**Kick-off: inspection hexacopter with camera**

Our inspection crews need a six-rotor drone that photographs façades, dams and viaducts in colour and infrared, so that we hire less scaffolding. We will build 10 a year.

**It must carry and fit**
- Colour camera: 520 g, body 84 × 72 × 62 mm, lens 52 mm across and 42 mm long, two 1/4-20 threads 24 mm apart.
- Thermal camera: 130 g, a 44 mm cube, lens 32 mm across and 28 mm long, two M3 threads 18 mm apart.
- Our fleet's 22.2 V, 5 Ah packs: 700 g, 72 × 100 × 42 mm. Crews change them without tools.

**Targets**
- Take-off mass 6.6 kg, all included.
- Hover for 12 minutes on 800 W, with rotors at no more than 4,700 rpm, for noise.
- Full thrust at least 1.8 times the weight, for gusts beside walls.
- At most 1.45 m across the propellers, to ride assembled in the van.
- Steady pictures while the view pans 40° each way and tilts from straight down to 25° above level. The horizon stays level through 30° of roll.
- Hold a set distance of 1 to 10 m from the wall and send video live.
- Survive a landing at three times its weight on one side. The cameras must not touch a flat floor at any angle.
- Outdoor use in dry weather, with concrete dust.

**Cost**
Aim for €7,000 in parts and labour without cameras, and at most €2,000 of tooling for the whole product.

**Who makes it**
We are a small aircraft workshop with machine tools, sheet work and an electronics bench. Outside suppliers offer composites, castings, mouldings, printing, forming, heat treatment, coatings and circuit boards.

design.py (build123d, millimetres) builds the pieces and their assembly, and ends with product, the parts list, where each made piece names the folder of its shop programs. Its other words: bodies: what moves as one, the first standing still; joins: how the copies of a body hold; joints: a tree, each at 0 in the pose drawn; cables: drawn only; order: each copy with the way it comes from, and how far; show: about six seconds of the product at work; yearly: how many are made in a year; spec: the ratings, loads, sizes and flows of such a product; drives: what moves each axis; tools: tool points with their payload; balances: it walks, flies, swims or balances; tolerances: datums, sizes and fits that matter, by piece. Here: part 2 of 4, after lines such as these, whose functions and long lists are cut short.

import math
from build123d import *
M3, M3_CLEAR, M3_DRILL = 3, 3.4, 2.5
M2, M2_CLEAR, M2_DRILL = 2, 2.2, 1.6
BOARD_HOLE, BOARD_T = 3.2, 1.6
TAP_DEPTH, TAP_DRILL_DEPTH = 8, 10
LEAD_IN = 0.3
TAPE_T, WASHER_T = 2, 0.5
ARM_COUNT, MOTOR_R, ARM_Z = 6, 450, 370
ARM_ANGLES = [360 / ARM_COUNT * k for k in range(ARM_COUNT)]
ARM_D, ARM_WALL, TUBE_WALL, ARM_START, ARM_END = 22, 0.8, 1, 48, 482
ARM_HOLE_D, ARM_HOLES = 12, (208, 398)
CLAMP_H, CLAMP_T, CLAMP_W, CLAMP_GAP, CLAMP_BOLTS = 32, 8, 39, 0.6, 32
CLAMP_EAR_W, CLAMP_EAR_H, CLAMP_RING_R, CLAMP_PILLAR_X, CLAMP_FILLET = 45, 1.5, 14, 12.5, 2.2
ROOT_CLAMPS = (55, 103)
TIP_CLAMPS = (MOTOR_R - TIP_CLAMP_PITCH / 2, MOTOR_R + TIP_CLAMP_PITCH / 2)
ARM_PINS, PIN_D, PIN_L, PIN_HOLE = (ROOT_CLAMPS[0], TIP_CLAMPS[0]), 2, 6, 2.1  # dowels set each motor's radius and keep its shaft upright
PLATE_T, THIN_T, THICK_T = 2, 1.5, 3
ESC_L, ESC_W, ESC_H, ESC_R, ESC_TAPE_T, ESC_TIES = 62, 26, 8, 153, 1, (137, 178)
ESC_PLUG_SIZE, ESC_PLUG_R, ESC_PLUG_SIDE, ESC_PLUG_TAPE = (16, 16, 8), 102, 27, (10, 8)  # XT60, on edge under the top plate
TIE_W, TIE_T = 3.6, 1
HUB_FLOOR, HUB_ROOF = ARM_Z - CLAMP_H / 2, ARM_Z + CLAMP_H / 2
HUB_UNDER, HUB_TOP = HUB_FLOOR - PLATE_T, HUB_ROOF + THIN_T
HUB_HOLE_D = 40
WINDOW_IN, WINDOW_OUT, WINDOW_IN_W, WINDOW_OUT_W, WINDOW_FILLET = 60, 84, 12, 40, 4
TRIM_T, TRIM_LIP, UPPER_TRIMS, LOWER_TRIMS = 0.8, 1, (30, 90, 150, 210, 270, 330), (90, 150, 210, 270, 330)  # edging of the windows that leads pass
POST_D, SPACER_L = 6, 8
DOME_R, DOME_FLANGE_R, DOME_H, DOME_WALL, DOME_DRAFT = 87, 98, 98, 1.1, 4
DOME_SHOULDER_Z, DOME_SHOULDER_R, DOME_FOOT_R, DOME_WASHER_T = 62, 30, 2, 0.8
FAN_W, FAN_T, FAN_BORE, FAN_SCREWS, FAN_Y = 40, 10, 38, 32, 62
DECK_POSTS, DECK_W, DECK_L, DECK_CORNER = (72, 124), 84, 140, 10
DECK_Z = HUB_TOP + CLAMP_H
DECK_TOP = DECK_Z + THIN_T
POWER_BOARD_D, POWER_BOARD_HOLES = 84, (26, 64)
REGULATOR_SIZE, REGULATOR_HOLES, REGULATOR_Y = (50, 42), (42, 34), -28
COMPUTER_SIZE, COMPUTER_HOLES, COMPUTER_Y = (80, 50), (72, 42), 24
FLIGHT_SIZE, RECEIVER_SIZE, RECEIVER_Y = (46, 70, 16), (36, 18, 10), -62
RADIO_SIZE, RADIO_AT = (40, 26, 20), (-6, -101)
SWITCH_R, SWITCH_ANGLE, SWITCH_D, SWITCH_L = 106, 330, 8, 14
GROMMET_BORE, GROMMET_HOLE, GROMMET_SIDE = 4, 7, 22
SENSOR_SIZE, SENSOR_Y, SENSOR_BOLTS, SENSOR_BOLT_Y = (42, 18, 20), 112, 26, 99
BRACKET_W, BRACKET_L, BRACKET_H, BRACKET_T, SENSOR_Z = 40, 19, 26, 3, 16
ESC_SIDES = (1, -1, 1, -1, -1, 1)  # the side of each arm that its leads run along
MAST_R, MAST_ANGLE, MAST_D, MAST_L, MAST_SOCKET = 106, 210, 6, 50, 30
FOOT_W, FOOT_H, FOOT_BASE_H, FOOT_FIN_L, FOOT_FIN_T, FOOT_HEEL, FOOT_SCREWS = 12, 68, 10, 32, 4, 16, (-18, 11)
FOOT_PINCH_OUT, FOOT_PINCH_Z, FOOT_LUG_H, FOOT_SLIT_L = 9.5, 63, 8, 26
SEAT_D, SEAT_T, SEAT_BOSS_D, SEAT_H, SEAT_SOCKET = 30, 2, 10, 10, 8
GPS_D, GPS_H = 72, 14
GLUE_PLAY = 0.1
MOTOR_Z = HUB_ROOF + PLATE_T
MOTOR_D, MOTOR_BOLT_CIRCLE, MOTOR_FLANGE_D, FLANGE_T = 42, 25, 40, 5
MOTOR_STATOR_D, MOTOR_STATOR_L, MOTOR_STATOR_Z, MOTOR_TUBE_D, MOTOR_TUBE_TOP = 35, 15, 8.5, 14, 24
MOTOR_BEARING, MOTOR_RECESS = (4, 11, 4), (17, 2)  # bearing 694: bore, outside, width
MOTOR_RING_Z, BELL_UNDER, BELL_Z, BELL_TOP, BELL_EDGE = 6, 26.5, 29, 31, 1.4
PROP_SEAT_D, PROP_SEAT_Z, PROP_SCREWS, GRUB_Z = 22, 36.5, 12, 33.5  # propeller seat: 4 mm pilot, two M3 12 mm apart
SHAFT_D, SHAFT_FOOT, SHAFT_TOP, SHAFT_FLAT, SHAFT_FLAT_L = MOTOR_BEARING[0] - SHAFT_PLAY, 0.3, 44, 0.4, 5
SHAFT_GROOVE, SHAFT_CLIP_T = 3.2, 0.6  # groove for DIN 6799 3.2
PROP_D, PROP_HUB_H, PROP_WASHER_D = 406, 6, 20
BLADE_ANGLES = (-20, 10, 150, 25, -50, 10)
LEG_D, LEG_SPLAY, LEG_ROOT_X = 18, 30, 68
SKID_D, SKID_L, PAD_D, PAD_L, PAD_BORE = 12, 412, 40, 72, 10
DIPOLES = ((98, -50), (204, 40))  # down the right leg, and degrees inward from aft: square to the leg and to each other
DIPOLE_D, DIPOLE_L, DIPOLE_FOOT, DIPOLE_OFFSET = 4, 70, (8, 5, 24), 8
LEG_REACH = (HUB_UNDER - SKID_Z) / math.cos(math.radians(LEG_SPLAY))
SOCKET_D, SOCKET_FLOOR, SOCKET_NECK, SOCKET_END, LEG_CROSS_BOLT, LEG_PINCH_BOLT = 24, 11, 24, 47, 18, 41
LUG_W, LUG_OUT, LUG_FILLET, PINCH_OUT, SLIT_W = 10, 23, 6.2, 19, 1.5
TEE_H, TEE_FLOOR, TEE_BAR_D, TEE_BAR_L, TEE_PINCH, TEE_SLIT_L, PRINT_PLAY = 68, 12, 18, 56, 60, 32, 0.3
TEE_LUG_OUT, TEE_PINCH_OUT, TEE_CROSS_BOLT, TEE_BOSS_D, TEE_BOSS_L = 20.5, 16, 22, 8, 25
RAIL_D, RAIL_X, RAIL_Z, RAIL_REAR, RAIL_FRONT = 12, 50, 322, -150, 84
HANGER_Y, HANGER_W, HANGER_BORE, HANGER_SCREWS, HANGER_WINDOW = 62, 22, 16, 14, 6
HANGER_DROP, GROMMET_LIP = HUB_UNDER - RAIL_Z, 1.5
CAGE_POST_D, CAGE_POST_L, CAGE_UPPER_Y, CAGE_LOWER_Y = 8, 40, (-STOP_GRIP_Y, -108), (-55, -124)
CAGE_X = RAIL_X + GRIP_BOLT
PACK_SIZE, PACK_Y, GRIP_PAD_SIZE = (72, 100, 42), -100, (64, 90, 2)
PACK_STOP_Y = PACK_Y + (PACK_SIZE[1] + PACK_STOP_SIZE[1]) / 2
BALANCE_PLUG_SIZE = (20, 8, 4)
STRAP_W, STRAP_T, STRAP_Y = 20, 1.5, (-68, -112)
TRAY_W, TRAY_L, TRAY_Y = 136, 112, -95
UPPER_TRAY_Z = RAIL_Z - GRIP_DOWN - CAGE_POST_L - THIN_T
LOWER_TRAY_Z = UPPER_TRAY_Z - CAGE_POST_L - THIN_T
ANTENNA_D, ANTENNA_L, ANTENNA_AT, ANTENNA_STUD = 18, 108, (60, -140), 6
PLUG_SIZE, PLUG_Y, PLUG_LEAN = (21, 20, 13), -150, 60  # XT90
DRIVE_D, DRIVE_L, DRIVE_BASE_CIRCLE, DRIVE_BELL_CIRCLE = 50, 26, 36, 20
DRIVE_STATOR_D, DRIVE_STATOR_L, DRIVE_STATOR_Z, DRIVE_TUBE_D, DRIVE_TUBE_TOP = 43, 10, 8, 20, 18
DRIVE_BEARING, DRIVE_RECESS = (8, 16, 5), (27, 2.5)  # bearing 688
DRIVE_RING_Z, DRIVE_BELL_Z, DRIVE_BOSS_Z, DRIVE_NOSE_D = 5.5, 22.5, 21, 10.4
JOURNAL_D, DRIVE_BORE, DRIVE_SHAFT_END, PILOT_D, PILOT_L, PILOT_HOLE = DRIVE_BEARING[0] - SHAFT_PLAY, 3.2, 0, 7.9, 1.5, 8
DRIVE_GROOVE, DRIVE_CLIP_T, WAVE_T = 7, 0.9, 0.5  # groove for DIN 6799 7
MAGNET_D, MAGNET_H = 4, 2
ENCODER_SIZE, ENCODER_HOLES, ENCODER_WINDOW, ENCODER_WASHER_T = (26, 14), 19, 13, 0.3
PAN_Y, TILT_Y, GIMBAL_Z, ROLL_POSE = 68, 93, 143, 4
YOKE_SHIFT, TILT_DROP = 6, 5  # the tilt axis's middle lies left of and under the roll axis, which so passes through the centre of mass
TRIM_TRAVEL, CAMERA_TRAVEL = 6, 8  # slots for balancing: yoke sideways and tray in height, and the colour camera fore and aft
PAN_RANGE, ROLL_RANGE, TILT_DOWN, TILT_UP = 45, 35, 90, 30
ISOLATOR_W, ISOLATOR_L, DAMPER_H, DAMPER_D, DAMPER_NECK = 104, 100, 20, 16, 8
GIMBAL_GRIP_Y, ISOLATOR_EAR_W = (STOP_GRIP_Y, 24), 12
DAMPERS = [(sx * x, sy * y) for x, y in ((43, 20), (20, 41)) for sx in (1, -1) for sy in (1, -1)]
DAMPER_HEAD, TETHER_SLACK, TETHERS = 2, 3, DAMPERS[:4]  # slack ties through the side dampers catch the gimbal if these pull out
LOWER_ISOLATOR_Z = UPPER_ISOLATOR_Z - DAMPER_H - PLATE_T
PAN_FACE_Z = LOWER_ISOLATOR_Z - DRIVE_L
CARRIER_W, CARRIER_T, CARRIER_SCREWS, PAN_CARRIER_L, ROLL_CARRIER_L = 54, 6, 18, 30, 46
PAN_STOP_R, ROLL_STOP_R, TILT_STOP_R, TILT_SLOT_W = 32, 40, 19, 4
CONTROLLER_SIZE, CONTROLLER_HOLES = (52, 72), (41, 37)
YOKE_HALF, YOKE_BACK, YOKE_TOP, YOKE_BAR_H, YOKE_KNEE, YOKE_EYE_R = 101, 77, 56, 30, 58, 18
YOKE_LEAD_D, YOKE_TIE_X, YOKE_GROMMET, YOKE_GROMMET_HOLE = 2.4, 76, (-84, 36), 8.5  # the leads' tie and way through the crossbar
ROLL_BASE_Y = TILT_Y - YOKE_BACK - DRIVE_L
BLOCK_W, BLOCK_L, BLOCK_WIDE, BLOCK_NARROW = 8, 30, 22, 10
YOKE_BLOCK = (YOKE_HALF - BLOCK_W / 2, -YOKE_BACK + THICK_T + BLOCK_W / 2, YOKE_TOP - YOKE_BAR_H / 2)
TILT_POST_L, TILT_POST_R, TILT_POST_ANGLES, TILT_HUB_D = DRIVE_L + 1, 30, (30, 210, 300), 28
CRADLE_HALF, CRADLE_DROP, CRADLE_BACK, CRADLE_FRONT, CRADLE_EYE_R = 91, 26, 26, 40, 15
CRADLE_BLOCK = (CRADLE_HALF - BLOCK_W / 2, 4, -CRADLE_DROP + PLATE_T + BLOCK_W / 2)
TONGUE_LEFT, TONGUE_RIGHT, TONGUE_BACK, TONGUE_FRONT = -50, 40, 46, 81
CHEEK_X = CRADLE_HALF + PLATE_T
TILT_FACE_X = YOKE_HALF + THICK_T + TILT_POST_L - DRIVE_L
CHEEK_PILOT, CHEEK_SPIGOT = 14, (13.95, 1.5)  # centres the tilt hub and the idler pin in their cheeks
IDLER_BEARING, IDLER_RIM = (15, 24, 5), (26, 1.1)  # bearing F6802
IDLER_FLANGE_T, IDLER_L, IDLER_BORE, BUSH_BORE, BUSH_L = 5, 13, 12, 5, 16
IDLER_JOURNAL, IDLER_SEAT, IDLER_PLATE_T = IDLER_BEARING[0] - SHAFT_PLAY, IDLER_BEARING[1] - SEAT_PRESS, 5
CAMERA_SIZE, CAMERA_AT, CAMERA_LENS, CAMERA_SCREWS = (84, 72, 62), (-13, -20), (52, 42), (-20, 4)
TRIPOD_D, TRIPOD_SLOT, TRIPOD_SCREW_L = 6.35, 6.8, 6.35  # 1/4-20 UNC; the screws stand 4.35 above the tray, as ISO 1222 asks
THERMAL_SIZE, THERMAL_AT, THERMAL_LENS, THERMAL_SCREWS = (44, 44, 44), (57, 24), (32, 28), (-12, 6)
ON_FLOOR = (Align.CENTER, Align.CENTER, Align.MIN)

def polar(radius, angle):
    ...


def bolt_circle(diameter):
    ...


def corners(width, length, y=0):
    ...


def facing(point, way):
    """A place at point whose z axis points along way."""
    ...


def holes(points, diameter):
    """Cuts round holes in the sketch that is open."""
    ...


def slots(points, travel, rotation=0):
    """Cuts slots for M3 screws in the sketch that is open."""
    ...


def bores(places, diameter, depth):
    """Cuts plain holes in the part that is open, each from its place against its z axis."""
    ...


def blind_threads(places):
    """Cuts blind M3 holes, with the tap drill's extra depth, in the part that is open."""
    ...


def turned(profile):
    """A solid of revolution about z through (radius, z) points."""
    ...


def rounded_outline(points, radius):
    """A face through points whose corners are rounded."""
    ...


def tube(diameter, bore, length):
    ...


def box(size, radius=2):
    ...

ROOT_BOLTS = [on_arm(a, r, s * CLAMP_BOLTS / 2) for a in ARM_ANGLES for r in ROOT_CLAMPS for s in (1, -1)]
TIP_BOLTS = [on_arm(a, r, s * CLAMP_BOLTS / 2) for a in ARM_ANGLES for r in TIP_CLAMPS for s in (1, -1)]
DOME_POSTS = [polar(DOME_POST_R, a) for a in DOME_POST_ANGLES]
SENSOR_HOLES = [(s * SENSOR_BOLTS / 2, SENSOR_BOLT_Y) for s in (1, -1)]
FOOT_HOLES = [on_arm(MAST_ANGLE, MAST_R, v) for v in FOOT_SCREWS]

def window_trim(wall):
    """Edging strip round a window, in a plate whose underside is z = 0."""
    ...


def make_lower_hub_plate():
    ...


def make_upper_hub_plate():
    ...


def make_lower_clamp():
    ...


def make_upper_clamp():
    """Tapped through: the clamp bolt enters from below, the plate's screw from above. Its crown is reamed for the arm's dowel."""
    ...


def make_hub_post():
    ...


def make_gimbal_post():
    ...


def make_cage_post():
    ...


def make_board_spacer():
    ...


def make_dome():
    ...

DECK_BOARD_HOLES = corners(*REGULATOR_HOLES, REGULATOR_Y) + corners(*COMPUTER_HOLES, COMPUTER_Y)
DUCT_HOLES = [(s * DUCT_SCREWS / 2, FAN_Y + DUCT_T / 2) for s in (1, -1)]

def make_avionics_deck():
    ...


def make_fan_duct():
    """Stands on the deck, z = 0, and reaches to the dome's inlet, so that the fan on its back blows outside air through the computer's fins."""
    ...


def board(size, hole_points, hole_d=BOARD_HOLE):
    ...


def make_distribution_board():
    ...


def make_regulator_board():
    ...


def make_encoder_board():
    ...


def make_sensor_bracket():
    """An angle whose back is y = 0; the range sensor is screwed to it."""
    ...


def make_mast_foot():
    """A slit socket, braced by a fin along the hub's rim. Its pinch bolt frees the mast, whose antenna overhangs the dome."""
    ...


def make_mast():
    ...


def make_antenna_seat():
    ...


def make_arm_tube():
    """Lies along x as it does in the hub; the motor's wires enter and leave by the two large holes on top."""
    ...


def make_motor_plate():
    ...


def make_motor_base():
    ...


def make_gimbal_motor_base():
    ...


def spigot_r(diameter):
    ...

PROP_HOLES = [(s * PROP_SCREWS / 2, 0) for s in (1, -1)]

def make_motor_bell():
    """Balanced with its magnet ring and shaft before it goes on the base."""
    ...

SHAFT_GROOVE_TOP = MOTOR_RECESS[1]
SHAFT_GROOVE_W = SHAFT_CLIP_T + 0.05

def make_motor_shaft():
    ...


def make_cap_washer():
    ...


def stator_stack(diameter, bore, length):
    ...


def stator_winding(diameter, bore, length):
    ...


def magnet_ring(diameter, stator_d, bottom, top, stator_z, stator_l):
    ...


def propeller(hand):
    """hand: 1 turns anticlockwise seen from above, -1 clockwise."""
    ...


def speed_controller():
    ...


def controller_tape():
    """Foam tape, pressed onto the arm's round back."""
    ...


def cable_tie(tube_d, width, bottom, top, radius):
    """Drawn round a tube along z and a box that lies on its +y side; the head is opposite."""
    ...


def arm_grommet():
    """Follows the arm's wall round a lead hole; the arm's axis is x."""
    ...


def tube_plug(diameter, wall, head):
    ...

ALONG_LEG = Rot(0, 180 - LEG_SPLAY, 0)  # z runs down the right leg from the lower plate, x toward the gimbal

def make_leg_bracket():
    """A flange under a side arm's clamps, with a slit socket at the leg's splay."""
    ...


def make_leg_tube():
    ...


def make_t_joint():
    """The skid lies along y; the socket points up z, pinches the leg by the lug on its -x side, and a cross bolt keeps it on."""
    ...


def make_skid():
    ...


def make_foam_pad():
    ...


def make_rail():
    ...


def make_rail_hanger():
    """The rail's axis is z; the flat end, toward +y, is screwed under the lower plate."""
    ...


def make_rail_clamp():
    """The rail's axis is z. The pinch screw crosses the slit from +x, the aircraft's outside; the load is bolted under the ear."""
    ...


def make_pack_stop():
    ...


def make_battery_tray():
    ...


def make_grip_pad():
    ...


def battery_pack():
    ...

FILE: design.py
def battery_strap():
    """Goes round a pack, its pad and its tray; the tray's far face is y = 0."""
    height = THIN_T + GRIP_PAD_SIZE[2] + PACK_SIZE[2]
    with BuildPart() as piece:
        for grow, mode in ((STRAP_T, Mode.ADD), (0, Mode.SUBTRACT)):
            with BuildSketch():
                with Locations((0, height / 2)):
                    RectangleRounded(PACK_SIZE[0] + 2 * grow, height + 2 * grow, 1 + grow)
            extrude(amount=STRAP_W / 2, both=True, mode=mode)
    return piece.part


# ---------------------------------------------------------------- gimbal

ENCODER_TAPS = [(0, s * ENCODER_HOLES / 2) for s in (1, -1)]


def motor_seat():
    """Cuts the holes for a gimbal motor's base and its encoder board in the sketch that is open."""
    holes(bolt_circle(DRIVE_BASE_CIRCLE), M3_CLEAR)
    holes(ENCODER_TAPS, M2)
    Circle(ENCODER_WINDOW / 2, mode=Mode.SUBTRACT)


def bell_seat():
    """Cuts the holes for a gimbal motor's bell in the sketch that is open."""
    holes(bolt_circle(DRIVE_BELL_CIRCLE), M3_CLEAR)
    Circle(PILOT_HOLE / 2, mode=Mode.SUBTRACT)


ISOLATOR_BOLTS = [(s * CAGE_X, y - PAN_Y) for s in (1, -1) for y in GIMBAL_GRIP_Y]


def make_upper_isolator_plate():
    with BuildPart() as piece:
        with BuildSketch() as outline:
            Rectangle(ISOLATOR_W, ISOLATOR_L)
            with Locations(*[(0, y - PAN_Y) for y in GIMBAL_GRIP_Y]):
                Rectangle(2 * CAGE_X + ISOLATOR_EAR_W, ISOLATOR_EAR_W)
            fillet(outline.vertices(), WINDOW_FILLET)
            holes(DAMPERS, DAMPER_NECK)
            holes(ISOLATOR_BOLTS, M3_CLEAR)
            RectangleRounded(ISOLATOR_W - 38, ISOLATOR_L - 38, 10, mode=Mode.SUBTRACT)
        extrude(amount=PLATE_T)
    return piece.part


def make_lower_isolator_plate():
    with BuildPart() as piece:
        with BuildSketch():
            RectangleRounded(ISOLATOR_W, ISOLATOR_L, 22)
            holes(DAMPERS, DAMPER_NECK)
            holes([(0, -PAN_STOP_R)], M3_CLEAR)
            motor_seat()
            holes([(s * 32, 0) for s in (1, -1)] + [(0, 33)], 12)
        extrude(amount=PLATE_T)
    return piece.part


def damper():
    neck, lip, belly, bore = DAMPER_NECK / 2, DAMPER_NECK / 2 + 2, DAMPER_D / 2, 2
    with BuildPart() as piece:
        with BuildSketch(Plane.XZ):
            with BuildLine():
                for end, way in ((0, -1), (DAMPER_H, 1)):
                    Polyline((lip, end), (neck, end), (neck, end + way * PLATE_T), (lip, end + way * PLATE_T),
                             (lip - 1, end + way * (PLATE_T + DAMPER_HEAD)), (bore, end + way * (PLATE_T + DAMPER_HEAD)), (bore, end))
                ThreePointArc((lip, 0), (belly, DAMPER_H / 2), (lip, DAMPER_H))
                ThreePointArc((bore, 0), (belly - 2.5, DAMPER_H / 2), (bore, DAMPER_H))
            make_face()
        revolve(axis=Axis.Z)
    return piece.part


def square_tie(width, height):
    """A cable tie round a rectangle whose corner is the origin; its head is toward +x."""
    with BuildPart() as piece:
        with BuildSketch(Plane.XZ):
            with Locations((width / 2, -height / 2)):
                RectangleRounded(width + 2 * TIE_T, height + 2 * TIE_T, TIE_T)
                with Locations((width / 2 + 2.5, 0)):
                    Rectangle(5, 5)
                Rectangle(width, height, mode=Mode.SUBTRACT)
        extrude(amount=TIE_W / 2, both=True)
    return piece.part


DRIVE_CLIP_Z = DRIVE_RECESS[1] - WAVE_T - DRIVE_CLIP_T
DRIVE_GROOVE_W = DRIVE_CLIP_T + 0.05
DRIVE_BELL_FACE = [(PILOT_D / 2 - LEAD_IN, DRIVE_L + PILOT_L), (PILOT_D / 2, DRIVE_L + PILOT_L - LEAD_IN), (PILOT_D / 2, DRIVE_L),
                   (DRIVE_D / 2 - 0.5, DRIVE_L), (DRIVE_D / 2, DRIVE_L - 0.5), (DRIVE_D / 2, DRIVE_BELL_Z)]
DRIVE_BELL_SHAFT = [(JOURNAL_D / 2 - LEAD_IN, DRIVE_SHAFT_END), (JOURNAL_D / 2, DRIVE_SHAFT_END + LEAD_IN), (JOURNAL_D / 2, DRIVE_TUBE_TOP),
                    (DRIVE_NOSE_D / 2, DRIVE_TUBE_TOP), (DRIVE_NOSE_D / 2, DRIVE_BOSS_Z), (spigot_r(DRIVE_D), DRIVE_BOSS_Z), (spigot_r(DRIVE_D), DRIVE_BELL_Z)]


def make_gimbal_motor_bell():
    """The bell and its hollow shaft in one; the shaft's end takes the encoder's magnet."""
    pocket = (MAGNET_D + GLUE_PLAY) / 2
    blank = turned(DRIVE_BELL_FACE + DRIVE_BELL_SHAFT[::-1] + [(pocket, DRIVE_SHAFT_END), (pocket, DRIVE_SHAFT_END + MAGNET_H),
                                                                (DRIVE_BORE / 2, DRIVE_SHAFT_END + MAGNET_H), (DRIVE_BORE / 2, DRIVE_L + PILOT_L)])
    with BuildPart() as piece:
        add(blank)
        with BuildSketch(Plane.XY.offset(DRIVE_CLIP_Z)):
            Circle(JOURNAL_D)
            Circle(DRIVE_GROOVE / 2, mode=Mode.SUBTRACT)
        extrude(amount=DRIVE_GROOVE_W, mode=Mode.SUBTRACT)
        bores([(x, y, DRIVE_L) for x, y in bolt_circle(DRIVE_BELL_CIRCLE)], M3, DRIVE_L - DRIVE_TUBE_TOP)
    return piece.part


def carrier_threads():
    return [((s * CARRIER_W / 2, y * CARRIER_SCREWS / 2, CARRIER_T / 2), (s, 0, 0)) for s in (1, -1) for y in (1, -1)]


def make_pan_carrier():
    with BuildPart() as piece:
        with BuildSketch():
            Rectangle(CARRIER_W, PAN_CARRIER_L)
            bell_seat()
        extrude(amount=CARRIER_T)
        blind_threads([facing(*hole) for hole in carrier_threads()])
    return piece.part


ENCODER_POCKET = (ENCODER_SIZE[0] + 2, ENCODER_SIZE[1] + 2, 2.5)
COUNTERBORE_D = 6.5


def make_roll_carrier():
    """The roll motor stands on z = 0; the encoder board lies in the pocket in its back."""
    with BuildPart() as piece:
        with BuildSketch():
            Rectangle(CARRIER_W, ROLL_CARRIER_L)
            holes(bolt_circle(DRIVE_BASE_CIRCLE), M3_CLEAR)
            holes([(y, x) for x, y in ENCODER_TAPS], M2)
            holes(corners(*CONTROLLER_HOLES), M3)
            Circle(ENCODER_WINDOW / 2, mode=Mode.SUBTRACT)
        extrude(amount=CARRIER_T)
        with BuildSketch(Plane.XY.offset(PLATE_T)):
            RectangleRounded(*ENCODER_POCKET)
            with Locations(*bolt_circle(DRIVE_BASE_CIRCLE)):
                Circle(COUNTERBORE_D / 2)
        extrude(amount=CARRIER_T, mode=Mode.SUBTRACT)
        blind_threads([facing(*hole) for hole in carrier_threads()])
    return piece.part


CHEEK_HOLES = ([(PAN_Y + s * CARRIER_SCREWS / 2, PAN_FACE_Z - CARRIER_T / 2) for s in (1, -1)]
               + [(ROLL_BASE_Y - CARRIER_T / 2, GIMBAL_Z + s * CARRIER_SCREWS / 2) for s in (1, -1)])


def make_hanger_cheek():
    """Drawn in the aircraft's y and z: it reaches back from the pan carrier and down to the roll carrier."""
    front, back, top, foot = PAN_Y + PAN_CARRIER_L / 2, ROLL_BASE_Y - 18, PAN_FACE_Z + 1.5, GIMBAL_Z - ROLL_CARRIER_L / 2
    outline = rounded_outline([(front, top), (back + 18, top), (back, top - 22), (back, GIMBAL_Z + 36), (back + 9, foot), (ROLL_BASE_Y + 4, foot),
                               (ROLL_BASE_Y + 7, GIMBAL_Z + 26), (ROLL_BASE_Y + 7, top - 38), (ROLL_BASE_Y + 20, top - 24), (front - 22, top - 22), (front, top - 11)], 3)
    with BuildPart() as piece:
        with BuildSketch():
            add(outline)
            holes(CHEEK_HOLES, M3_CLEAR)
            holes([(back + 12, top - 32), (back + 12, top - 54), (back + 27, top - 13)], 12)
        extrude(amount=THICK_T)
    return piece.part


CROSSBAR_HOLES = [(s * YOKE_BLOCK[0] - YOKE_SHIFT, YOKE_BLOCK[2] - TILT_DROP + z * BLOCK_NARROW / 2) for s in (1, -1) for z in (1, -1)]
CROSSBAR_TOP = YOKE_TOP - TILT_DROP


def make_yoke_crossbar():
    """Drawn about the roll axis, which lies below the bar so that it passes through the cameras. The side plates slide along it to balance."""
    low, reach = CROSSBAR_TOP - YOKE_BAR_H, YOKE_HALF + THICK_T + TRIM_TRAVEL / 2
    right, left = ([(s * YOKE_EYE_R, -YOKE_EYE_R + 4), (s * (YOKE_EYE_R + 14), 4), (s * YOKE_KNEE, low), (s * reach - YOKE_SHIFT, low), (s * reach - YOKE_SHIFT, CROSSBAR_TOP)] for s in (1, -1))
    outline = rounded_outline(right + left[::-1], 2)
    with BuildPart() as piece:
        with BuildSketch():
            add(outline)
            bell_seat()
            slots(CROSSBAR_HOLES, TRIM_TRAVEL)
            holes([(0, ROLL_STOP_R)], M3_CLEAR)
            holes([(s * 18, 32) for s in (1, -1)], 20)
            holes([YOKE_GROMMET], YOKE_GROMMET_HOLE)
        extrude(amount=THICK_T)
    return piece.part


def make_corner_block():
    with BuildPart() as piece:
        Box(BLOCK_W, BLOCK_W, BLOCK_L)
        bores([facing((BLOCK_W / 2, 0, s * BLOCK_WIDE / 2), (1, 0, 0)) for s in (1, -1)], M3, BLOCK_W)
        bores([facing((0, BLOCK_W / 2, s * BLOCK_NARROW / 2), (0, 1, 0)) for s in (1, -1)], M3, BLOCK_W)
    return piece.part


SIDE_HOLES = [(YOKE_BLOCK[1], YOKE_BLOCK[2] + s * BLOCK_WIDE / 2) for s in (1, -1)]
TILT_POSTS = [polar(TILT_POST_R, a) for a in TILT_POST_ANGLES]
SIDE_BACK, TILT_STOP = THICK_T - YOKE_BACK, (-TILT_STOP_R, 0)


def make_idler_side_plate():
    """Drawn about the tilt axis; the cradle's stop pin runs in the arc. Of steel, it offsets the tilt motor, so that the yoke hangs nearly centred."""
    outline = rounded_outline([(SIDE_BACK, YOKE_TOP), (SIDE_BACK, 4), (-28, -22), (18, -24), (18, 16), (-26, YOKE_TOP)], 2)
    spare = 4
    with BuildPart() as piece:
        with BuildSketch():
            add(outline)
            holes(SIDE_HOLES, M3_CLEAR)
            Circle(IDLER_SEAT / 2, mode=Mode.SUBTRACT)
            with BuildLine(mode=Mode.PRIVATE) as sweep_of_pin:
                CenterArc((0, 0), TILT_STOP_R, 180 - TILT_DOWN - spare, TILT_DOWN + TILT_UP + 2 * spare)
            SlotArc(sweep_of_pin.edge(), TILT_SLOT_W, mode=Mode.SUBTRACT)
        extrude(amount=IDLER_PLATE_T)
    return piece.part


def make_motor_side_plate():
    outline = rounded_outline([(SIDE_BACK, YOKE_TOP), (SIDE_BACK, 10), (-30, -22), (19, -34), (34, 18), (-18, YOKE_TOP)], 2)
    with BuildPart() as piece:
        with BuildSketch():
            add(outline)
            holes(SIDE_HOLES + TILT_POSTS, M3_CLEAR)
            Circle(TILT_HUB_D / 2 + 1, mode=Mode.SUBTRACT)
            holes([(-38, 27)], 28)
        extrude(amount=THICK_T)
    return piece.part


def make_tilt_motor_plate():
    with BuildPart() as piece:
        with BuildSketch():
            Circle(DRIVE_D / 2)
            for angle in TILT_POST_ANGLES:
                SlotCenterPoint(polar(TILT_POST_R / 2, angle), polar(TILT_POST_R, angle), POST_D + 3)
            holes(TILT_POSTS, M3_CLEAR)
            holes(bolt_circle(DRIVE_BASE_CIRCLE), M3_CLEAR)
            holes([(y, x) for x, y in ENCODER_TAPS], M2)
            Circle(ENCODER_WINDOW / 2, mode=Mode.SUBTRACT)
        extrude(amount=PLATE_T)
    return piece.part


TILT_HUB_L = TILT_FACE_X - CHEEK_X
TILT_HUB_PROFILE = [(TILT_HUB_D / 2 - LEAD_IN, TILT_HUB_L), (TILT_HUB_D / 2, TILT_HUB_L - LEAD_IN), (TILT_HUB_D / 2, 0)]
IDLER_PROFILE = [(IDLER_JOURNAL / 2 - LEAD_IN, IDLER_L), (IDLER_JOURNAL / 2, IDLER_L - LEAD_IN), (IDLER_JOURNAL / 2, IDLER_FLANGE_T),
                 (TILT_HUB_D / 2 - LEAD_IN, IDLER_FLANGE_T), (TILT_HUB_D / 2, IDLER_FLANGE_T - LEAD_IN), (TILT_HUB_D / 2, 0)]
SPIGOT_PROFILE = [(CHEEK_SPIGOT[0] / 2, 0), (CHEEK_SPIGOT[0] / 2, LEAD_IN - CHEEK_SPIGOT[1]), (CHEEK_SPIGOT[0] / 2 - LEAD_IN, -CHEEK_SPIGOT[1])]


def make_tilt_hub():
    blank = turned(TILT_HUB_PROFILE + SPIGOT_PROFILE + [(PILOT_HOLE / 2, -CHEEK_SPIGOT[1]), (PILOT_HOLE / 2, TILT_HUB_L)])
    with BuildPart() as piece:
        add(blank)
        bores([(x, y, TILT_HUB_L) for x, y in bolt_circle(DRIVE_BELL_CIRCLE)], M3_CLEAR, TILT_HUB_L)
    return piece.part


def make_idler_pin():
    """Its bore passes the camera lead's plug. It floats along its bearing; the tilt motor locates the cradle."""
    blank = turned(IDLER_PROFILE + SPIGOT_PROFILE + [(IDLER_BORE / 2, -CHEEK_SPIGOT[1]), (IDLER_BORE / 2, IDLER_L)])
    with BuildPart() as piece:
        add(blank)
        bores([(x, y, IDLER_FLANGE_T) for x, y in bolt_circle(DRIVE_BELL_CIRCLE)], M3, IDLER_FLANGE_T)
    return piece.part


CRADLE_CHEEK_HOLES = [(CRADLE_BLOCK[1] + s * BLOCK_WIDE / 2, CRADLE_BLOCK[2]) for s in (1, -1)]


def make_cradle_cheek():
    """The tray slides up and down between the cheeks to balance."""
    foot = -CRADLE_DROP - TRIM_TRAVEL / 2
    outline = rounded_outline([(-CRADLE_BACK, foot), (CRADLE_FRONT, foot), (CRADLE_FRONT, foot + 10), (CRADLE_EYE_R - 3, CRADLE_EYE_R),
                               (-CRADLE_EYE_R + 1, CRADLE_EYE_R), (-CRADLE_BACK, 0)], 3)
    with BuildPart() as piece:
        with BuildSketch():
            add(outline)
            holes(bolt_circle(DRIVE_BELL_CIRCLE) + [TILT_STOP], M3_CLEAR)
            Circle(CHEEK_PILOT / 2, mode=Mode.SUBTRACT)
            slots(CRADLE_CHEEK_HOLES, TRIM_TRAVEL, 90)
        extrude(amount=PLATE_T)
    return piece.part


TRAY_BLOCK_HOLES = [(s * CRADLE_BLOCK[0], CRADLE_BLOCK[1] + y * BLOCK_NARROW / 2) for s in (1, -1) for y in (1, -1)]
CAMERA_HOLES = [(CAMERA_AT[0], y) for y in CAMERA_SCREWS]
THERMAL_HOLES = [(THERMAL_AT[0], THERMAL_AT[1] + y) for y in THERMAL_SCREWS]


def make_camera_tray():
    """Drawn under the middle of the tilt axis; the slot lets the camera slide to balance."""
    outline = rounded_outline([(-CRADLE_HALF, -CRADLE_BACK), (TONGUE_LEFT, -CRADLE_BACK), (TONGUE_LEFT, -TONGUE_BACK), (TONGUE_RIGHT, -TONGUE_BACK),
                               (TONGUE_RIGHT, -CRADLE_BACK), (CRADLE_HALF, -CRADLE_BACK), (CRADLE_HALF, CRADLE_FRONT), (TONGUE_RIGHT, CRADLE_FRONT),
                               (TONGUE_RIGHT, TONGUE_FRONT), (TONGUE_LEFT + 30, TONGUE_FRONT), (TONGUE_LEFT - 4, CRADLE_FRONT + 14),
                               (TONGUE_LEFT - 4, CRADLE_FRONT), (-CRADLE_HALF, CRADLE_FRONT)], 2)
    with BuildPart() as piece:
        with BuildSketch():
            add(outline)
            holes(TRAY_BLOCK_HOLES + THERMAL_HOLES, M3_CLEAR)
            with Locations((CAMERA_AT[0], sum(CAMERA_SCREWS) / 2)):
                SlotCenterToCenter(CAMERA_SCREWS[1] - CAMERA_SCREWS[0] + CAMERA_TRAVEL, TRIPOD_SLOT, rotation=90, mode=Mode.SUBTRACT)
        extrude(amount=PLATE_T)
    return piece.part


# ---------------------------------------------------------------- bought units

def camera(size, lens, hole_points, hole_d):
    """Stands on z = 0 and looks along +y."""
    with BuildPart() as piece:
        Box(*size, align=ON_FLOOR)
        fillet(piece.edges().filter_by(Axis.Y), 5)
        chamfer(piece.faces().filter_by(Axis.Y).edges(), 1)
        front = Plane(origin=(0, size[1] / 2, size[2] / 2), z_dir=(0, 1, 0))
        for shrink, start, length in ((3, 0, lens[1]), (0, lens[1] * 0.2, lens[1] * 0.3), (0, lens[1] * 0.7, lens[1] * 0.3)):
            with BuildSketch(front.offset(start)):
                Circle(lens[0] / 2 - shrink / 2)
            extrude(amount=length)
        bores([Location(front.offset(lens[1]))], lens[0] - 6, 4)
        with BuildSketch(Plane(origin=(0, -size[1] / 2, size[2] / 2), x_dir=(1, 0, 0), z_dir=(0, 1, 0))):
            RectangleRounded(size[0] - 18, size[2] - 18, 2)
        extrude(amount=0.6, mode=Mode.SUBTRACT)
        bores([facing((x, y, 0), (0, 0, -1)) for x, y in hole_points], hole_d, TAP_DEPTH)
    return piece.part


def tripod_screw():
    return turned([(0, -TRIPOD_SCREW_L), (TRIPOD_D / 2, -TRIPOD_SCREW_L), (TRIPOD_D / 2, 0), (8, 0), (8, 2), (7, 3), (0, 3)])


def computer():
    carrier = board(COMPUTER_SIZE, corners(*COMPUTER_HOLES))
    with BuildPart() as piece:
        add(carrier)
        with Locations((0, 0, BOARD_T)):
            Box(56, 42, 8, align=ON_FLOOR)
            with GridLocations(5, 0, 11, 1):
                Box(1.5, 42, 22, align=ON_FLOOR)
            with GridLocations(COMPUTER_SIZE[0] - 10, 15, 2, 2):
                Box(10, 13, 7, align=ON_FLOOR)
    return piece.part


def fan():
    with BuildPart() as piece:
        with BuildSketch():
            RectangleRounded(FAN_W, FAN_W, 3)
            Circle(FAN_BORE / 2, mode=Mode.SUBTRACT)
            holes(corners(FAN_SCREWS, FAN_SCREWS), M3_CLEAR)
            Circle(FAN_W / 4)
        extrude(amount=FAN_T)
        with PolarLocations(0, 2, angular_range=180):
            Box(FAN_W - 1, 2, 2, align=ON_FLOOR)
    return piece.part


def range_sensor():
    with BuildPart() as piece:
        Box(*SENSOR_SIZE, align=(Align.CENTER, Align.MIN, Align.CENTER))
        fillet(piece.edges().filter_by(Axis.Y), 5)
        bores([facing((s * 9, SENSOR_SIZE[1], 0), (0, 1, 0)) for s in (1, -1)], 13, 2)
        bores([facing((x, 0, 0), (0, -1, 0)) for x, _ in SENSOR_HOLES], M3, TAP_DEPTH)
    return piece.part


def satellite_antenna():
    with BuildPart() as piece:
        Cylinder(GPS_D / 2, GPS_H, align=ON_FLOOR)
        fillet(piece.edges().sort_by(Axis.Z)[-1], GPS_H / 2)
        fillet(piece.edges().sort_by(Axis.Z)[0], 2)
    return piece.part


def hanging_antenna(diameter, length):
    r = diameter / 2
    return turned([(0, 8), (ANTENNA_STUD / 2, 8), (ANTENNA_STUD / 2, 0), (4.5, 0), (4.5, -10), (r, -16), (r, r / 2 - length), (r / 2, -length), (0, -length)])


def dipole():
    """Its foot lies along a leg whose axis is z; the sleeve stands off along +y."""
    with BuildPart() as piece:
        with BuildSketch():
            with Locations((0, LEG_D / 2)):
                RectangleRounded(*DIPOLE_FOOT[:2], 2, align=(Align.CENTER, Align.MIN))
        extrude(amount=DIPOLE_FOOT[2] / 2, both=True)
        with Locations(facing((0, LEG_D / 2 + DIPOLE_FOOT[1] / 2, DIPOLE_OFFSET), (0, 1, 0))):
            Cylinder(DIPOLE_D / 2, DIPOLE_L, align=ON_FLOOR)
    return piece.part


def plug_half(size, pin_d, socket):
    """Stands on edge, centred on x and z. The two halves meet at y = 0; the plug's two pins stand in the socket, whose sunk contacts are the live ones."""
    width, length, thick = size
    with BuildPart() as piece:
        Box(thick, length, width, align=(Align.CENTER, Align.MAX if socket else Align.MIN, Align.CENTER))
        fillet(piece.edges().filter_by(Axis.Y), 2)
        with Locations(*[facing((0, 0, s * width / 4), (0, -1, 0)) for s in (1, -1)]):
            Cylinder(pin_d / 2, length / 2, align=ON_FLOOR, mode=Mode.SUBTRACT if socket else Mode.ADD)
    return piece.part


def tapping_screw(length):
    return turned([(0, -length), (1.45, 1 - length), (1.45, 0), (2.8, 0), (2.8, 1.2), (1.8, 2.4), (0, 2.4)])


def hex_key_seat(depth, across=2.5):
    with BuildPart() as key:
        with BuildSketch():
            RegularPolygon(across / 2, 6, major_radius=False)
        extrude(amount=-depth)
    return key.part


def cap_screw(length, d=M3, head=5.5):
    """ISO 4762."""
    blank, key = turned([(0, -length), (d / 2 - 0.3, -length), (d / 2, 0.3 - length), (d / 2, 0), (head / 2, 0), (head / 2, d * 0.9),
                         (head / 2 - d / 12, d), (0, d)]), hex_key_seat(d * 0.55, d - 0.5)
    with BuildPart() as piece:
        add(blank)
        with Locations((0, 0, d)):
            add(key, mode=Mode.SUBTRACT)
    return piece.part


def button_screw(length):
    """ISO 7380 M3."""
    return turned([(0, -length), (1.2, -length), (1.5, 0.3 - length), (1.5, 0), (2.85, 0), (2.85, 0.25), (2.6, 0.66), (1.15, 1.65), (1.15, 0.6), (0, 0.6)])


def nut(across, height, bore, collar=0):
    with BuildPart() as piece:
        with BuildSketch():
            RegularPolygon(across / 2, 6, major_radius=False)
        extrude(amount=height)
        if collar:
            Cylinder(across / 2 - 0.2, collar, align=ON_FLOOR)
        bores([(0, 0, max(height, collar))], bore, max(height, collar))
    return piece.part


def e_clip(groove, outside, thickness):
    """DIN 6799; open toward +x."""
    with BuildPart() as piece:
        with BuildSketch():
            Circle(outside / 2)
            Circle(groove / 2, mode=Mode.SUBTRACT)
            Rectangle(outside, groove * 0.84, align=(Align.MIN, Align.CENTER), mode=Mode.SUBTRACT)
        extrude(amount=thickness)
    return piece.part


def flanged_ring():
    inner, outer, rim, width = IDLER_BEARING[0] / 2 + 1.5, IDLER_BEARING[1] / 2, IDLER_RIM[0] / 2, IDLER_BEARING[2]
    return turned([(inner, 0), (rim, 0), (rim, IDLER_RIM[1]), (outer, IDLER_RIM[1]), (outer, width), (inner, width)])


def cable_bush():
    """Slit along its length, it goes round the threaded lead and is pushed into the idler pin up to its one lip."""
    grip, nose = IDLER_BORE / 2 + 0.15, IDLER_L - BUSH_L
    blank = turned([(BUSH_BORE / 2, nose), (grip - 1, nose), (grip, nose + 1), (grip, IDLER_L), (grip + 1, IDLER_L), (grip + 1, IDLER_L + GROMMET_LIP), (BUSH_BORE / 2, IDLER_L + GROMMET_LIP)])
    with BuildPart() as piece:
        add(blank)
        Box(IDLER_BORE, 0.5, 3 * IDLER_L, align=(Align.MIN, Align.CENTER, Align.CENTER), mode=Mode.SUBTRACT)
    return piece.part


def push_switch():
    return turned([(0, 4), (3, 4), (3, 2.5), (4.5, 2.5), (5.5, 1.5), (5.5, 0), (SWITCH_D / 2, 0), (SWITCH_D / 2, -8), (3, -8), (3, -SWITCH_L), (0, -SWITCH_L)])


def grommet_ring(bore, hole, wall, overhang=GROMMET_LIP):
    """A grommet in a wall that is centred on z = 0."""
    lip, half, end = hole / 2 + overhang, wall / 2, wall / 2 + GROMMET_LIP
    return turned([(bore / 2, -end), (lip, -end), (lip, -half), (hole / 2, -half), (hole / 2, half), (lip, half), (lip, end), (bore / 2, end)])


# ---------------------------------------------------------------- places

UP, DOWN, RIGHT, LEFT, FORWARD, BACK = (0, 0, 1), (0, 0, -1), (1, 0, 0), (-1, 0, 0), (0, 1, 0), (0, -1, 0)
FLIP, ALONG_X, ALONG_Y, UPRIGHT = Rot(180, 0, 0), Location(Plane.YZ), Rot(-90, 0, 0), Rot(90, 0, 0)


def heads_up(points, z):
    return [Pos(x, y, z) for x, y in points]


def heads_down(points, z):
    return [Pos(x, y, z) * FLIP for x, y in points]


ARMS = [Rot(0, 0, a) * Pos(0, 0, ARM_Z) for a in ARM_ANGLES]
MOTORS = [Rot(0, 0, a) * Pos(MOTOR_R, 0, MOTOR_Z) for a in ARM_ANGLES]
ROTORS = [motor * Rot(0, 0, blade - a) for motor, blade, a in zip(MOTORS, BLADE_ANGLES, ARM_ANGLES)]
MOTOR_BEARINGS = [motor * Pos(0, 0, z) for motor in MOTORS for z in (MOTOR_RECESS[1], MOTOR_TUBE_TOP - MOTOR_BEARING[2])]
CLAMPS = [arm * Pos(r, 0, 0) * ALONG_X for radii in (ROOT_CLAMPS, TIP_CLAMPS) for arm in ARMS for r in radii]
FREE_ROOT_BOLTS = [(x, y) for x, y in ROOT_BOLTS if abs(y) > CLAMP_BOLTS / 2 + 1]  # the side arms' bolts carry the legs too
ESC_Z = ARM_D / 2 + ESC_TAPE_T
ESC_PLUG_Z = HUB_ROOF - TAPE_T - ESC_PLUG_SIZE[0] / 2
ESC_PLUGS = [Rot(0, 0, a) * Pos(ESC_PLUG_R, side * ESC_PLUG_SIDE, ESC_PLUG_Z) * Rot(0, 0, -90) for a, side in zip(ARM_ANGLES, ESC_SIDES)]
FAN = Pos(0, FAN_Y, DECK_TOP + FAN_W / 2) * UPRIGHT
MAST = Rot(0, 0, MAST_ANGLE) * Pos(MAST_R, 0, HUB_TOP)
MAST_PINCH = MAST * Pos(FOOT_PINCH_OUT, 0, FOOT_PINCH_Z)
MAST_TOP = FOOT_H - MAST_SOCKET + MAST_L + SEAT_H - SEAT_SOCKET

BOARD_STACKS = [(x, y, HUB_FLOOR, PLATE_T) for x, y in corners(*POWER_BOARD_HOLES)] + [(x, y, DECK_TOP, THIN_T) for x, y in DECK_BOARD_HOLES]

LEG_ROOTS = [Rot(0, 0, a) * Pos(LEG_ROOT_X, 0, HUB_UNDER) for a in (0, 180)]
LEGS = [root * ALONG_LEG for root in LEG_ROOTS]
TEES = [root * ALONG_LEG * Pos(0, 0, LEG_REACH) * Rot(0, 180, 0) for root in LEG_ROOTS]
CROSS_BOLTS = [(place * Pos(0, 0, z), width) for places, z, width in ((LEGS, LEG_CROSS_BOLT, SOCKET_D), (TEES, TEE_CROSS_BOLT, TEE_BOSS_L)) for place in places]
PINCH_BOLTS = [(place * Pos(x, 0, z), LUG_W) for places, x, z in ((LEGS, PINCH_OUT, LEG_PINCH_BOLT), (TEES, -TEE_PINCH_OUT, TEE_PINCH)) for place in places]
SKID_ENDS = [tee * end * Pos(0, 0, SKID_L / 2) for tee in TEES for end in (ALONG_Y, UPRIGHT)]
DIPOLE_SEATS = [LEGS[0] * Pos(0, 0, down) * Rot(0, 0, 180 + inward) for down, inward in DIPOLES]

CAGE_GRIPS, GIMBAL_GRIPS = ([Pos(s * RAIL_X, y, RAIL_Z) * Rot(0, 0, 90 - 90 * s) * UPRIGHT for s in (1, -1) for y in rows] for rows in (CAGE_UPPER_Y, GIMBAL_GRIP_Y))
RAIL_ENDS = [Pos(s * RAIL_X, y, RAIL_Z) * turn for s in (1, -1) for y, turn in ((RAIL_FRONT, ALONG_Y), (RAIL_REAR, UPRIGHT))]
UPPER_POSTS, LOWER_POSTS = ([(s * CAGE_X, y) for s in (1, -1) for y in rows] for rows in (CAGE_UPPER_Y, CAGE_LOWER_Y))
TRAYS = [Pos(0, TRAY_Y, UPPER_TRAY_Z), Pos(0, TRAY_Y, LOWER_TRAY_Z)]
PACK_SIDES = [Pos(0, PACK_Y, UPPER_TRAY_Z + THIN_T), Pos(0, PACK_Y, LOWER_TRAY_Z) * FLIP]
PACK_STOPS = [Pos(0, PACK_STOP_Y - PACK_Y, 0) * side for side in PACK_SIDES]
PACK_REAR, PACK_MIDDLE = PACK_Y - PACK_SIZE[1] / 2, GRIP_PAD_SIZE[2] + PACK_SIZE[2] / 2
BALANCE_PLUGS = [Pos(18, PACK_REAR, UPPER_TRAY_Z + THIN_T + PACK_MIDDLE + 4) * UPRIGHT * Rot(0, 0, -45),
                 Pos(-PACK_SIZE[0] / 2, PACK_REAR + 18, LOWER_TRAY_Z - PACK_MIDDLE) * Rot(0, -90, 0) * Rot(0, 0, 180)]
PLUG_SEAT = Pos(-RAIL_X, PLUG_Y, RAIL_Z) * Rot(0, -PLUG_LEAN, 0)
PLUGS = [PLUG_SEAT * Pos(s * PLUG_SIZE[2] / 2, 0, (RAIL_D + PLUG_SIZE[0]) / 2) for s in (1, -1)]

ISOLATOR = Pos(0, PAN_Y, 0)
ROLL_AXIS = Pos(0, TILT_Y, GIMBAL_Z) * Rot(0, ROLL_POSE, 0)
ROLLED = ROLL_AXIS * Pos(-YOKE_SHIFT, 0, -TILT_DROP)  # the middle of the tilt axis
PAN_MOTOR = Pos(0, PAN_Y, LOWER_ISOLATOR_Z) * FLIP
ROLL_MOTOR = Location(Plane(origin=(0, ROLL_BASE_Y, GIMBAL_Z), x_dir=UP, z_dir=FORWARD))
TILT_MOTOR = ROLLED * Location(Plane(origin=(TILT_FACE_X + DRIVE_L, 0, 0), x_dir=UP, z_dir=LEFT))
DRIVES = [PAN_MOTOR, ROLL_MOTOR, TILT_MOTOR]
DRIVE_ROTORS = [PAN_MOTOR, ROLL_MOTOR * Rot(0, 0, ROLL_POSE), TILT_MOTOR]
DRIVE_BEARINGS = [drive * Pos(0, 0, z) for drive in DRIVES for z in (DRIVE_RECESS[1], DRIVE_TUBE_TOP - DRIVE_BEARING[2])]
ENCODERS = [drive * Pos(0, 0, -PLATE_T - ENCODER_WASHER_T) * FLIP * Rot(0, 0, 90) for drive in DRIVES]
ROLL_CARRIER = Pos(0, ROLL_BASE_Y, GIMBAL_Z) * UPRIGHT
CONTROLLER = ROLL_CARRIER * Pos(0, 0, CARRIER_T + SPACER_L)
CROSSBAR = ROLL_AXIS * Pos(0, -YOKE_BACK + THICK_T, 0) * UPRIGHT
CRADLE_FLOOR = ROLLED * Pos(0, 0, PLATE_T - CRADLE_DROP)
IDLER_RACE = ROLLED * facing((IDLER_RIM[1] - YOKE_HALF, 0, 0), LEFT)
IDLER = ROLLED * Pos(-CHEEK_X, 0, 0) * Rot(0, -90, 0)


def across(points, x, way):
    """Places on the gimbal at that x, from (y, z) points about the tilt axis."""
    return [ROLLED * facing((x, y, z), (way, 0, 0)) for y, z in points]


TRIM_SEATS = [CROSSBAR * place for place in heads_up(CROSSBAR_HOLES, THICK_T)] + across(CRADLE_CHEEK_HOLES, CHEEK_X, 1) + across(CRADLE_CHEEK_HOLES, -CHEEK_X, -1)


if __name__ == "__main__":
    m3x6, m3x8, m3x12, m3x16, m3x20, m3x25, m3x30 = (cap_screw(length) for length in (6, 8, 12, 16, 20, 25, 30))
    m2x4, button, locknut, nylon_washer = cap_screw(4, M2, 3.8), button_screw(8), nut(5.5, 2.4, M3, 4), tube(5, 2.2, ENCODER_WASHER_T)
    washer, rubber_washer, upper_trim, lower_trim = tube(7, 3.2, WASHER_T), tube(6.5, M3, DOME_WASHER_T), window_trim(THIN_T), window_trim(PLATE_T)
    grub = turned([(0, 0), (1.5, 0), (1.5, -5.7), (1.2, -6), (0, -6)])
    tapping, long_tapping, arm_pin, pack_stop = tapping_screw(9.5), tapping_screw(16), turned([(0, 0), (PIN_D / 2, 0), (PIN_D / 2, PIN_L), (0, PIN_L)]), make_pack_stop()
    xt90_plug, xt90_socket, xt60_plug, xt60_socket = (plug_half(size, pin_d, socket) for size, pin_d in ((PLUG_SIZE, 4.5), (ESC_PLUG_SIZE, 3.5)) for socket in (False, True))
    plug_tape, balance_plug, antenna_nut, aerial = box((*ESC_PLUG_TAPE[::-1], TAPE_T), 1), box(BALANCE_PLUG_SIZE, 0.5), nut(10, 3.2, ANTENNA_STUD), dipole()
    aerial_tie = cable_tie(LEG_D, DIPOLE_FOOT[0], LEG_D / 2, LEG_D / 2 + DIPOLE_FOOT[1], 2)
    lower_clamp, upper_clamp, leg_tie = make_lower_clamp(), make_upper_clamp(), cable_tie(LEG_D, 4.2, LEG_D / 2, LEG_D / 2 + 4.2, 2)
    hub_post, gimbal_post, cage_post, spacer = make_hub_post(), make_gimbal_post(), make_cage_post(), make_board_spacer()
    arm_tube, motor_plate, base, bell, shaft, prop_washer = make_arm_tube(), make_motor_plate(), make_motor_base(), make_motor_bell(), make_motor_shaft(), make_cap_washer()
    stack, winding = (part(MOTOR_STATOR_D, MOTOR_TUBE_D, MOTOR_STATOR_L) for part in (stator_stack, stator_winding))
    ring = magnet_ring(MOTOR_D, MOTOR_STATOR_D, MOTOR_RING_Z, BELL_Z, MOTOR_STATOR_Z, MOTOR_STATOR_L)
    inner_694, outer_694, shaft_clip = tube(6, MOTOR_BEARING[0], MOTOR_BEARING[2]), tube(MOTOR_BEARING[1], 6.4, MOTOR_BEARING[2]), e_clip(SHAFT_GROOVE, 7, SHAFT_CLIP_T)
    prop_ccw, prop_cw, esc, esc_tape, grommet = propeller(1), propeller(-1), speed_controller(), controller_tape(), arm_grommet()
    esc_tie, arm_plug, skid_plug = cable_tie(ARM_D, ESC_W, ESC_Z, ESC_Z + ESC_H, 3), tube_plug(ARM_D, ARM_WALL, 3), tube_plug(SKID_D, TUBE_WALL, 2)
    leg_bracket, leg_tube, t_joint, skid, pad = make_leg_bracket(), make_leg_tube(), make_t_joint(), make_skid(), make_foam_pad()
    rail, hanger, liner, rail_clamp, tray, grip_pad = make_rail(), make_rail_hanger(), grommet_ring(RAIL_D - 0.2, HANGER_BORE, CLAMP_T), make_rail_clamp(), make_battery_tray(), make_grip_pad()
    pack, strap, ball, loop = battery_pack(), battery_strap(), damper(), square_tie(ISOLATOR_W / 2 + 1 - TETHERS[0][0], DAMPER_H + 2 * (PLATE_T + DAMPER_HEAD) + TETHER_SLACK)
    drive_base, drive_bell, encoder, cheek, block, cradle_cheek = (make_gimbal_motor_base(), make_gimbal_motor_bell(), make_encoder_board(), make_hanger_cheek(),
                                                                  make_corner_block(), make_cradle_cheek())
    drive_stack, drive_winding = (part(DRIVE_STATOR_D, DRIVE_TUBE_D, DRIVE_STATOR_L) for part in (stator_stack, stator_winding))
    drive_ring = magnet_ring(DRIVE_D, DRIVE_STATOR_D, DRIVE_RING_Z, DRIVE_BELL_Z, DRIVE_STATOR_Z, DRIVE_STATOR_L)
    inner_688, outer_688, drive_clip = tube(10.6, DRIVE_BEARING[0], DRIVE_BEARING[2]), tube(DRIVE_BEARING[1], 11, DRIVE_BEARING[2]), e_clip(DRIVE_GROOVE, 14, DRIVE_CLIP_T)
    wave_washer, magnet, camera_screw = tube(10.6, 8.2, WAVE_T), turned([(0, 0), (MAGNET_D / 2, 0), (MAGNET_D / 2, MAGNET_H), (0, MAGNET_H)]), tripod_screw()

    assembly = Compound(children=[
        Pos(0, 0, HUB_UNDER) * make_lower_hub_plate(),  # Lower hub plate-1
        Pos(0, 0, HUB_UNDER + PLATE_T / 2) * grommet_ring(HUB_HOLE_D - 4, HUB_HOLE_D, PLATE_T),  # Hub grommet-1
        Pos(0, 0, HUB_ROOF) * make_upper_hub_plate(),  # Upper hub plate-1
        *[Rot(0, 0, a) * Pos(0, 0, HUB_UNDER) * lower_trim for a in LOWER_TRIMS],  # Lower window trim
        *[Rot(0, 0, a) * Pos(0, 0, HUB_ROOF) * upper_trim for a in UPPER_TRIMS],  # Upper window trim
        *[place * Rot(0, 0, 180) * lower_clamp for place in CLAMPS],  # Lower clamp
        *[place * upper_clamp for place in CLAMPS],  # Upper clamp
        *[arm * Pos(r, 0, CLAMP_RING_R - PIN_L) * arm_pin for r in ARM_PINS for arm in ARMS],  # Arm dowel
        *[place * m3x25 for place in heads_down(FREE_ROOT_BOLTS, HUB_UNDER) + heads_down(TIP_BOLTS, HUB_FLOOR)],  # Clamp bolt, thread lock
        *[place * button for place in heads_up(ROOT_BOLTS, HUB_TOP) + heads_up(TIP_BOLTS, MOTOR_Z)],  # Plate screw, thread lock
        *[place * hub_post for place in heads_up(DOME_POSTS, HUB_FLOOR) + heads_up(corners(*DECK_POSTS), HUB_TOP) + heads_down([(0, PAN_Y - PAN_STOP_R)], LOWER_ISOLATOR_Z)],  # Hub post
        *[place * m3x8 for place in heads_down(DOME_POSTS, HUB_UNDER) + heads_down(corners(*DECK_POSTS), HUB_ROOF) + heads_up(corners(*DECK_POSTS), DECK_TOP)],  # Post screw, thread lock
        Pos(0, 0, HUB_TOP) * make_dome(),  # Dome-1
        *[place * rubber_washer for place in heads_up(DOME_POSTS, HUB_TOP + DOME_WALL)],  # Dome washer
        *[place * button for place in heads_up(DOME_POSTS, HUB_TOP + DOME_WALL + DOME_WASHER_T)],  # Dome screw, nylon patch
        Pos(0, 0, DECK_Z) * make_avionics_deck(),  # Avionics deck-1
        *[place * spacer for place in [Pos(x, y, z) for x, y, z, _ in BOARD_STACKS] + [CONTROLLER * Pos(x, y, -SPACER_L) for x, y in corners(*CONTROLLER_HOLES)]],  # Board spacer
        *[Pos(x, y, z + SPACER_L + BOARD_T) * m3x16 for x, y, z, _ in BOARD_STACKS],  # Board bolt
        *[Pos(x, y, z - plate) * FLIP * locknut for x, y, z, plate in BOARD_STACKS],  # Board nut
        Pos(0, 0, HUB_FLOOR + SPACER_L) * make_distribution_board(),  # Distribution board-1
        Pos(0, REGULATOR_Y, DECK_TOP + SPACER_L) * make_regulator_board(),  # Regulator board-1
        Pos(0, COMPUTER_Y, DECK_TOP + SPACER_L) * computer(),  # Onboard computer-1
        Pos(0, 0, DECK_TOP) * make_fan_duct(),  # Fan duct-1
        *[place * tapping for place in heads_down(DUCT_HOLES, DECK_Z)],  # Duct screw
        FAN * fan(),  # Fan-1
        *[FAN * place * long_tapping for place in heads_up(corners(FAN_SCREWS, FAN_SCREWS), FAN_T)],  # Fan screw
        Pos(0, 0, HUB_TOP) * box((FLIGHT_SIZE[0] - 6, FLIGHT_SIZE[1] - 6, TAPE_T)),  # Flight controller tape-1
        Pos(0, 0, HUB_TOP + TAPE_T) * box(FLIGHT_SIZE, 5),  # Flight controller-1
        Pos(0, RECEIVER_Y, DECK_TOP) * box((30, 14, TAPE_T)),  # Receiver tape-1
        Pos(0, RECEIVER_Y, DECK_TOP + TAPE_T) * box(RECEIVER_SIZE),  # Control receiver-1
        Pos(*RADIO_AT, HUB_ROOF - TAPE_T) * box((34, 22, TAPE_T)),  # Radio tape-1
        Pos(*RADIO_AT, HUB_ROOF - TAPE_T - RADIO_SIZE[2]) * box(RADIO_SIZE),  # Telemetry radio-1
        Pos(*polar(SWITCH_R, SWITCH_ANGLE), HUB_TOP) * push_switch(),  # Arming switch-1
        Pos(*polar(SWITCH_R, SWITCH_ANGLE), HUB_ROOF) * FLIP * nut(13, 4, SWITCH_D),  # Switch nut-1
        MAST * Pos(0, GROMMET_SIDE, -THIN_T / 2) * grommet_ring(GROMMET_BORE, GROMMET_HOLE, THIN_T),  # Plate grommet-1
        Pos(0, SENSOR_Y, HUB_FLOOR) * make_sensor_bracket(),  # Sensor bracket-1
        Pos(0, SENSOR_Y, HUB_FLOOR + SENSOR_Z) * range_sensor(),  # Range sensor-1
        *[facing((x, SENSOR_Y - BRACKET_T, HUB_FLOOR + SENSOR_Z), BACK) * m3x8 for x, _ in SENSOR_HOLES],  # Sensor screw, nylon patch
        *[place * m3x12 for place in heads_up(SENSOR_HOLES, HUB_FLOOR + BRACKET_T)],  # Bracket bolt
        *[place * locknut for place in heads_down(SENSOR_HOLES, HUB_UNDER)],  # Bracket nut
        MAST * make_mast_foot(),  # Mast foot-1
        *[place * tapping for place in heads_down(FOOT_HOLES, HUB_ROOF)],  # Foot screw
        MAST * Pos(0, 0, FOOT_H - MAST_SOCKET) * make_mast(),  # Mast-1
        MAST_PINCH * facing((0, LUG_W / 2, 0), FORWARD) * m3x16,  # Mast bolt-1
        MAST_PINCH * facing((0, -LUG_W / 2, 0), BACK) * locknut,  # Mast nut-1
        MAST * Pos(0, 0, MAST_TOP) * FLIP * make_antenna_seat(),  # Antenna seat-1
        MAST * Pos(0, 0, MAST_TOP) * satellite_antenna(),  # Satellite antenna-1

        *[arm * arm_tube for arm in ARMS],  # Arm tube
        *[arm * Pos(x, 0, 0) * grommet for arm in ARMS for x in ARM_HOLES],  # Arm grommet
        *[arm * Pos(ARM_END, 0, 0) * ALONG_X * arm_plug for arm in ARMS],  # Arm plug
        *[arm * Pos(ESC_R, 0, 0) * esc_tape for arm in ARMS],  # Controller tape
        *[arm * Pos(ESC_R, 0, ESC_Z) * esc for arm in ARMS],  # Speed controller
        *[arm * Pos(x, 0, 0) * ALONG_X * esc_tie for arm in ARMS for x in ESC_TIES],  # Controller tie
        *[place * Pos(0, -ESC_PLUG_SIZE[1] / 2, ESC_PLUG_SIZE[0] / 2) * plug_tape for place in ESC_PLUGS],  # Socket tape
        *[place * xt60_socket for place in ESC_PLUGS],  # Controller socket
        *[place * xt60_plug for place in ESC_PLUGS],  # Controller plug
        *[motor * Pos(0, 0, -PLATE_T) * motor_plate for motor in MOTORS],  # Motor plate
        *[motor * base for motor in MOTORS],  # Motor base
        *[motor * place * m3x6 for motor in MOTORS for place in heads_down(bolt_circle(MOTOR_BOLT_CIRCLE), -PLATE_T)],  # Motor screw, thread lock
        *[motor * Pos(0, 0, MOTOR_STATOR_Z) * stack for motor in MOTORS],  # Motor stator
        *[motor * Pos(0, 0, MOTOR_STATOR_Z) * winding for motor in MOTORS],  # Motor winding
        *[place * outer_694 for place in MOTOR_BEARINGS],  # Motor bearing outer ring
        *[place * inner_694 for place in MOTOR_BEARINGS],  # Motor bearing inner ring
        *[rotor * bell for rotor in ROTORS],  # Motor bell
        *[rotor * ring for rotor in ROTORS],  # Motor magnet ring
        *[rotor * shaft for rotor in ROTORS],  # Motor shaft
        *[rotor * facing((0, MOTOR_BEARING[0] / 2 - SHAFT_FLAT + 6, GRUB_Z), FORWARD) * grub for rotor in ROTORS],  # Grub screw, thread lock
        *[rotor * Pos(0, 0, SHAFT_GROOVE_TOP - SHAFT_GROOVE_W) * shaft_clip for rotor in ROTORS],  # Shaft clip
        *[rotor * Pos(0, 0, PROP_SEAT_Z) * prop_ccw for rotor in ROTORS[0::2]],  # Propeller CCW
        *[rotor * Pos(0, 0, PROP_SEAT_Z) * prop_cw for rotor in ROTORS[1::2]],  # Propeller CW
        *[rotor * Pos(0, 0, PROP_SEAT_Z + PROP_HUB_H) * prop_washer for rotor in ROTORS],  # Cap washer
        *[rotor * place * m3x16 for rotor in ROTORS for place in heads_up(PROP_HOLES, PROP_SEAT_Z + PROP_HUB_H + PLATE_T)],  # Cap screw, thread lock

        *[root * leg_bracket for root in LEG_ROOTS],  # Leg bracket
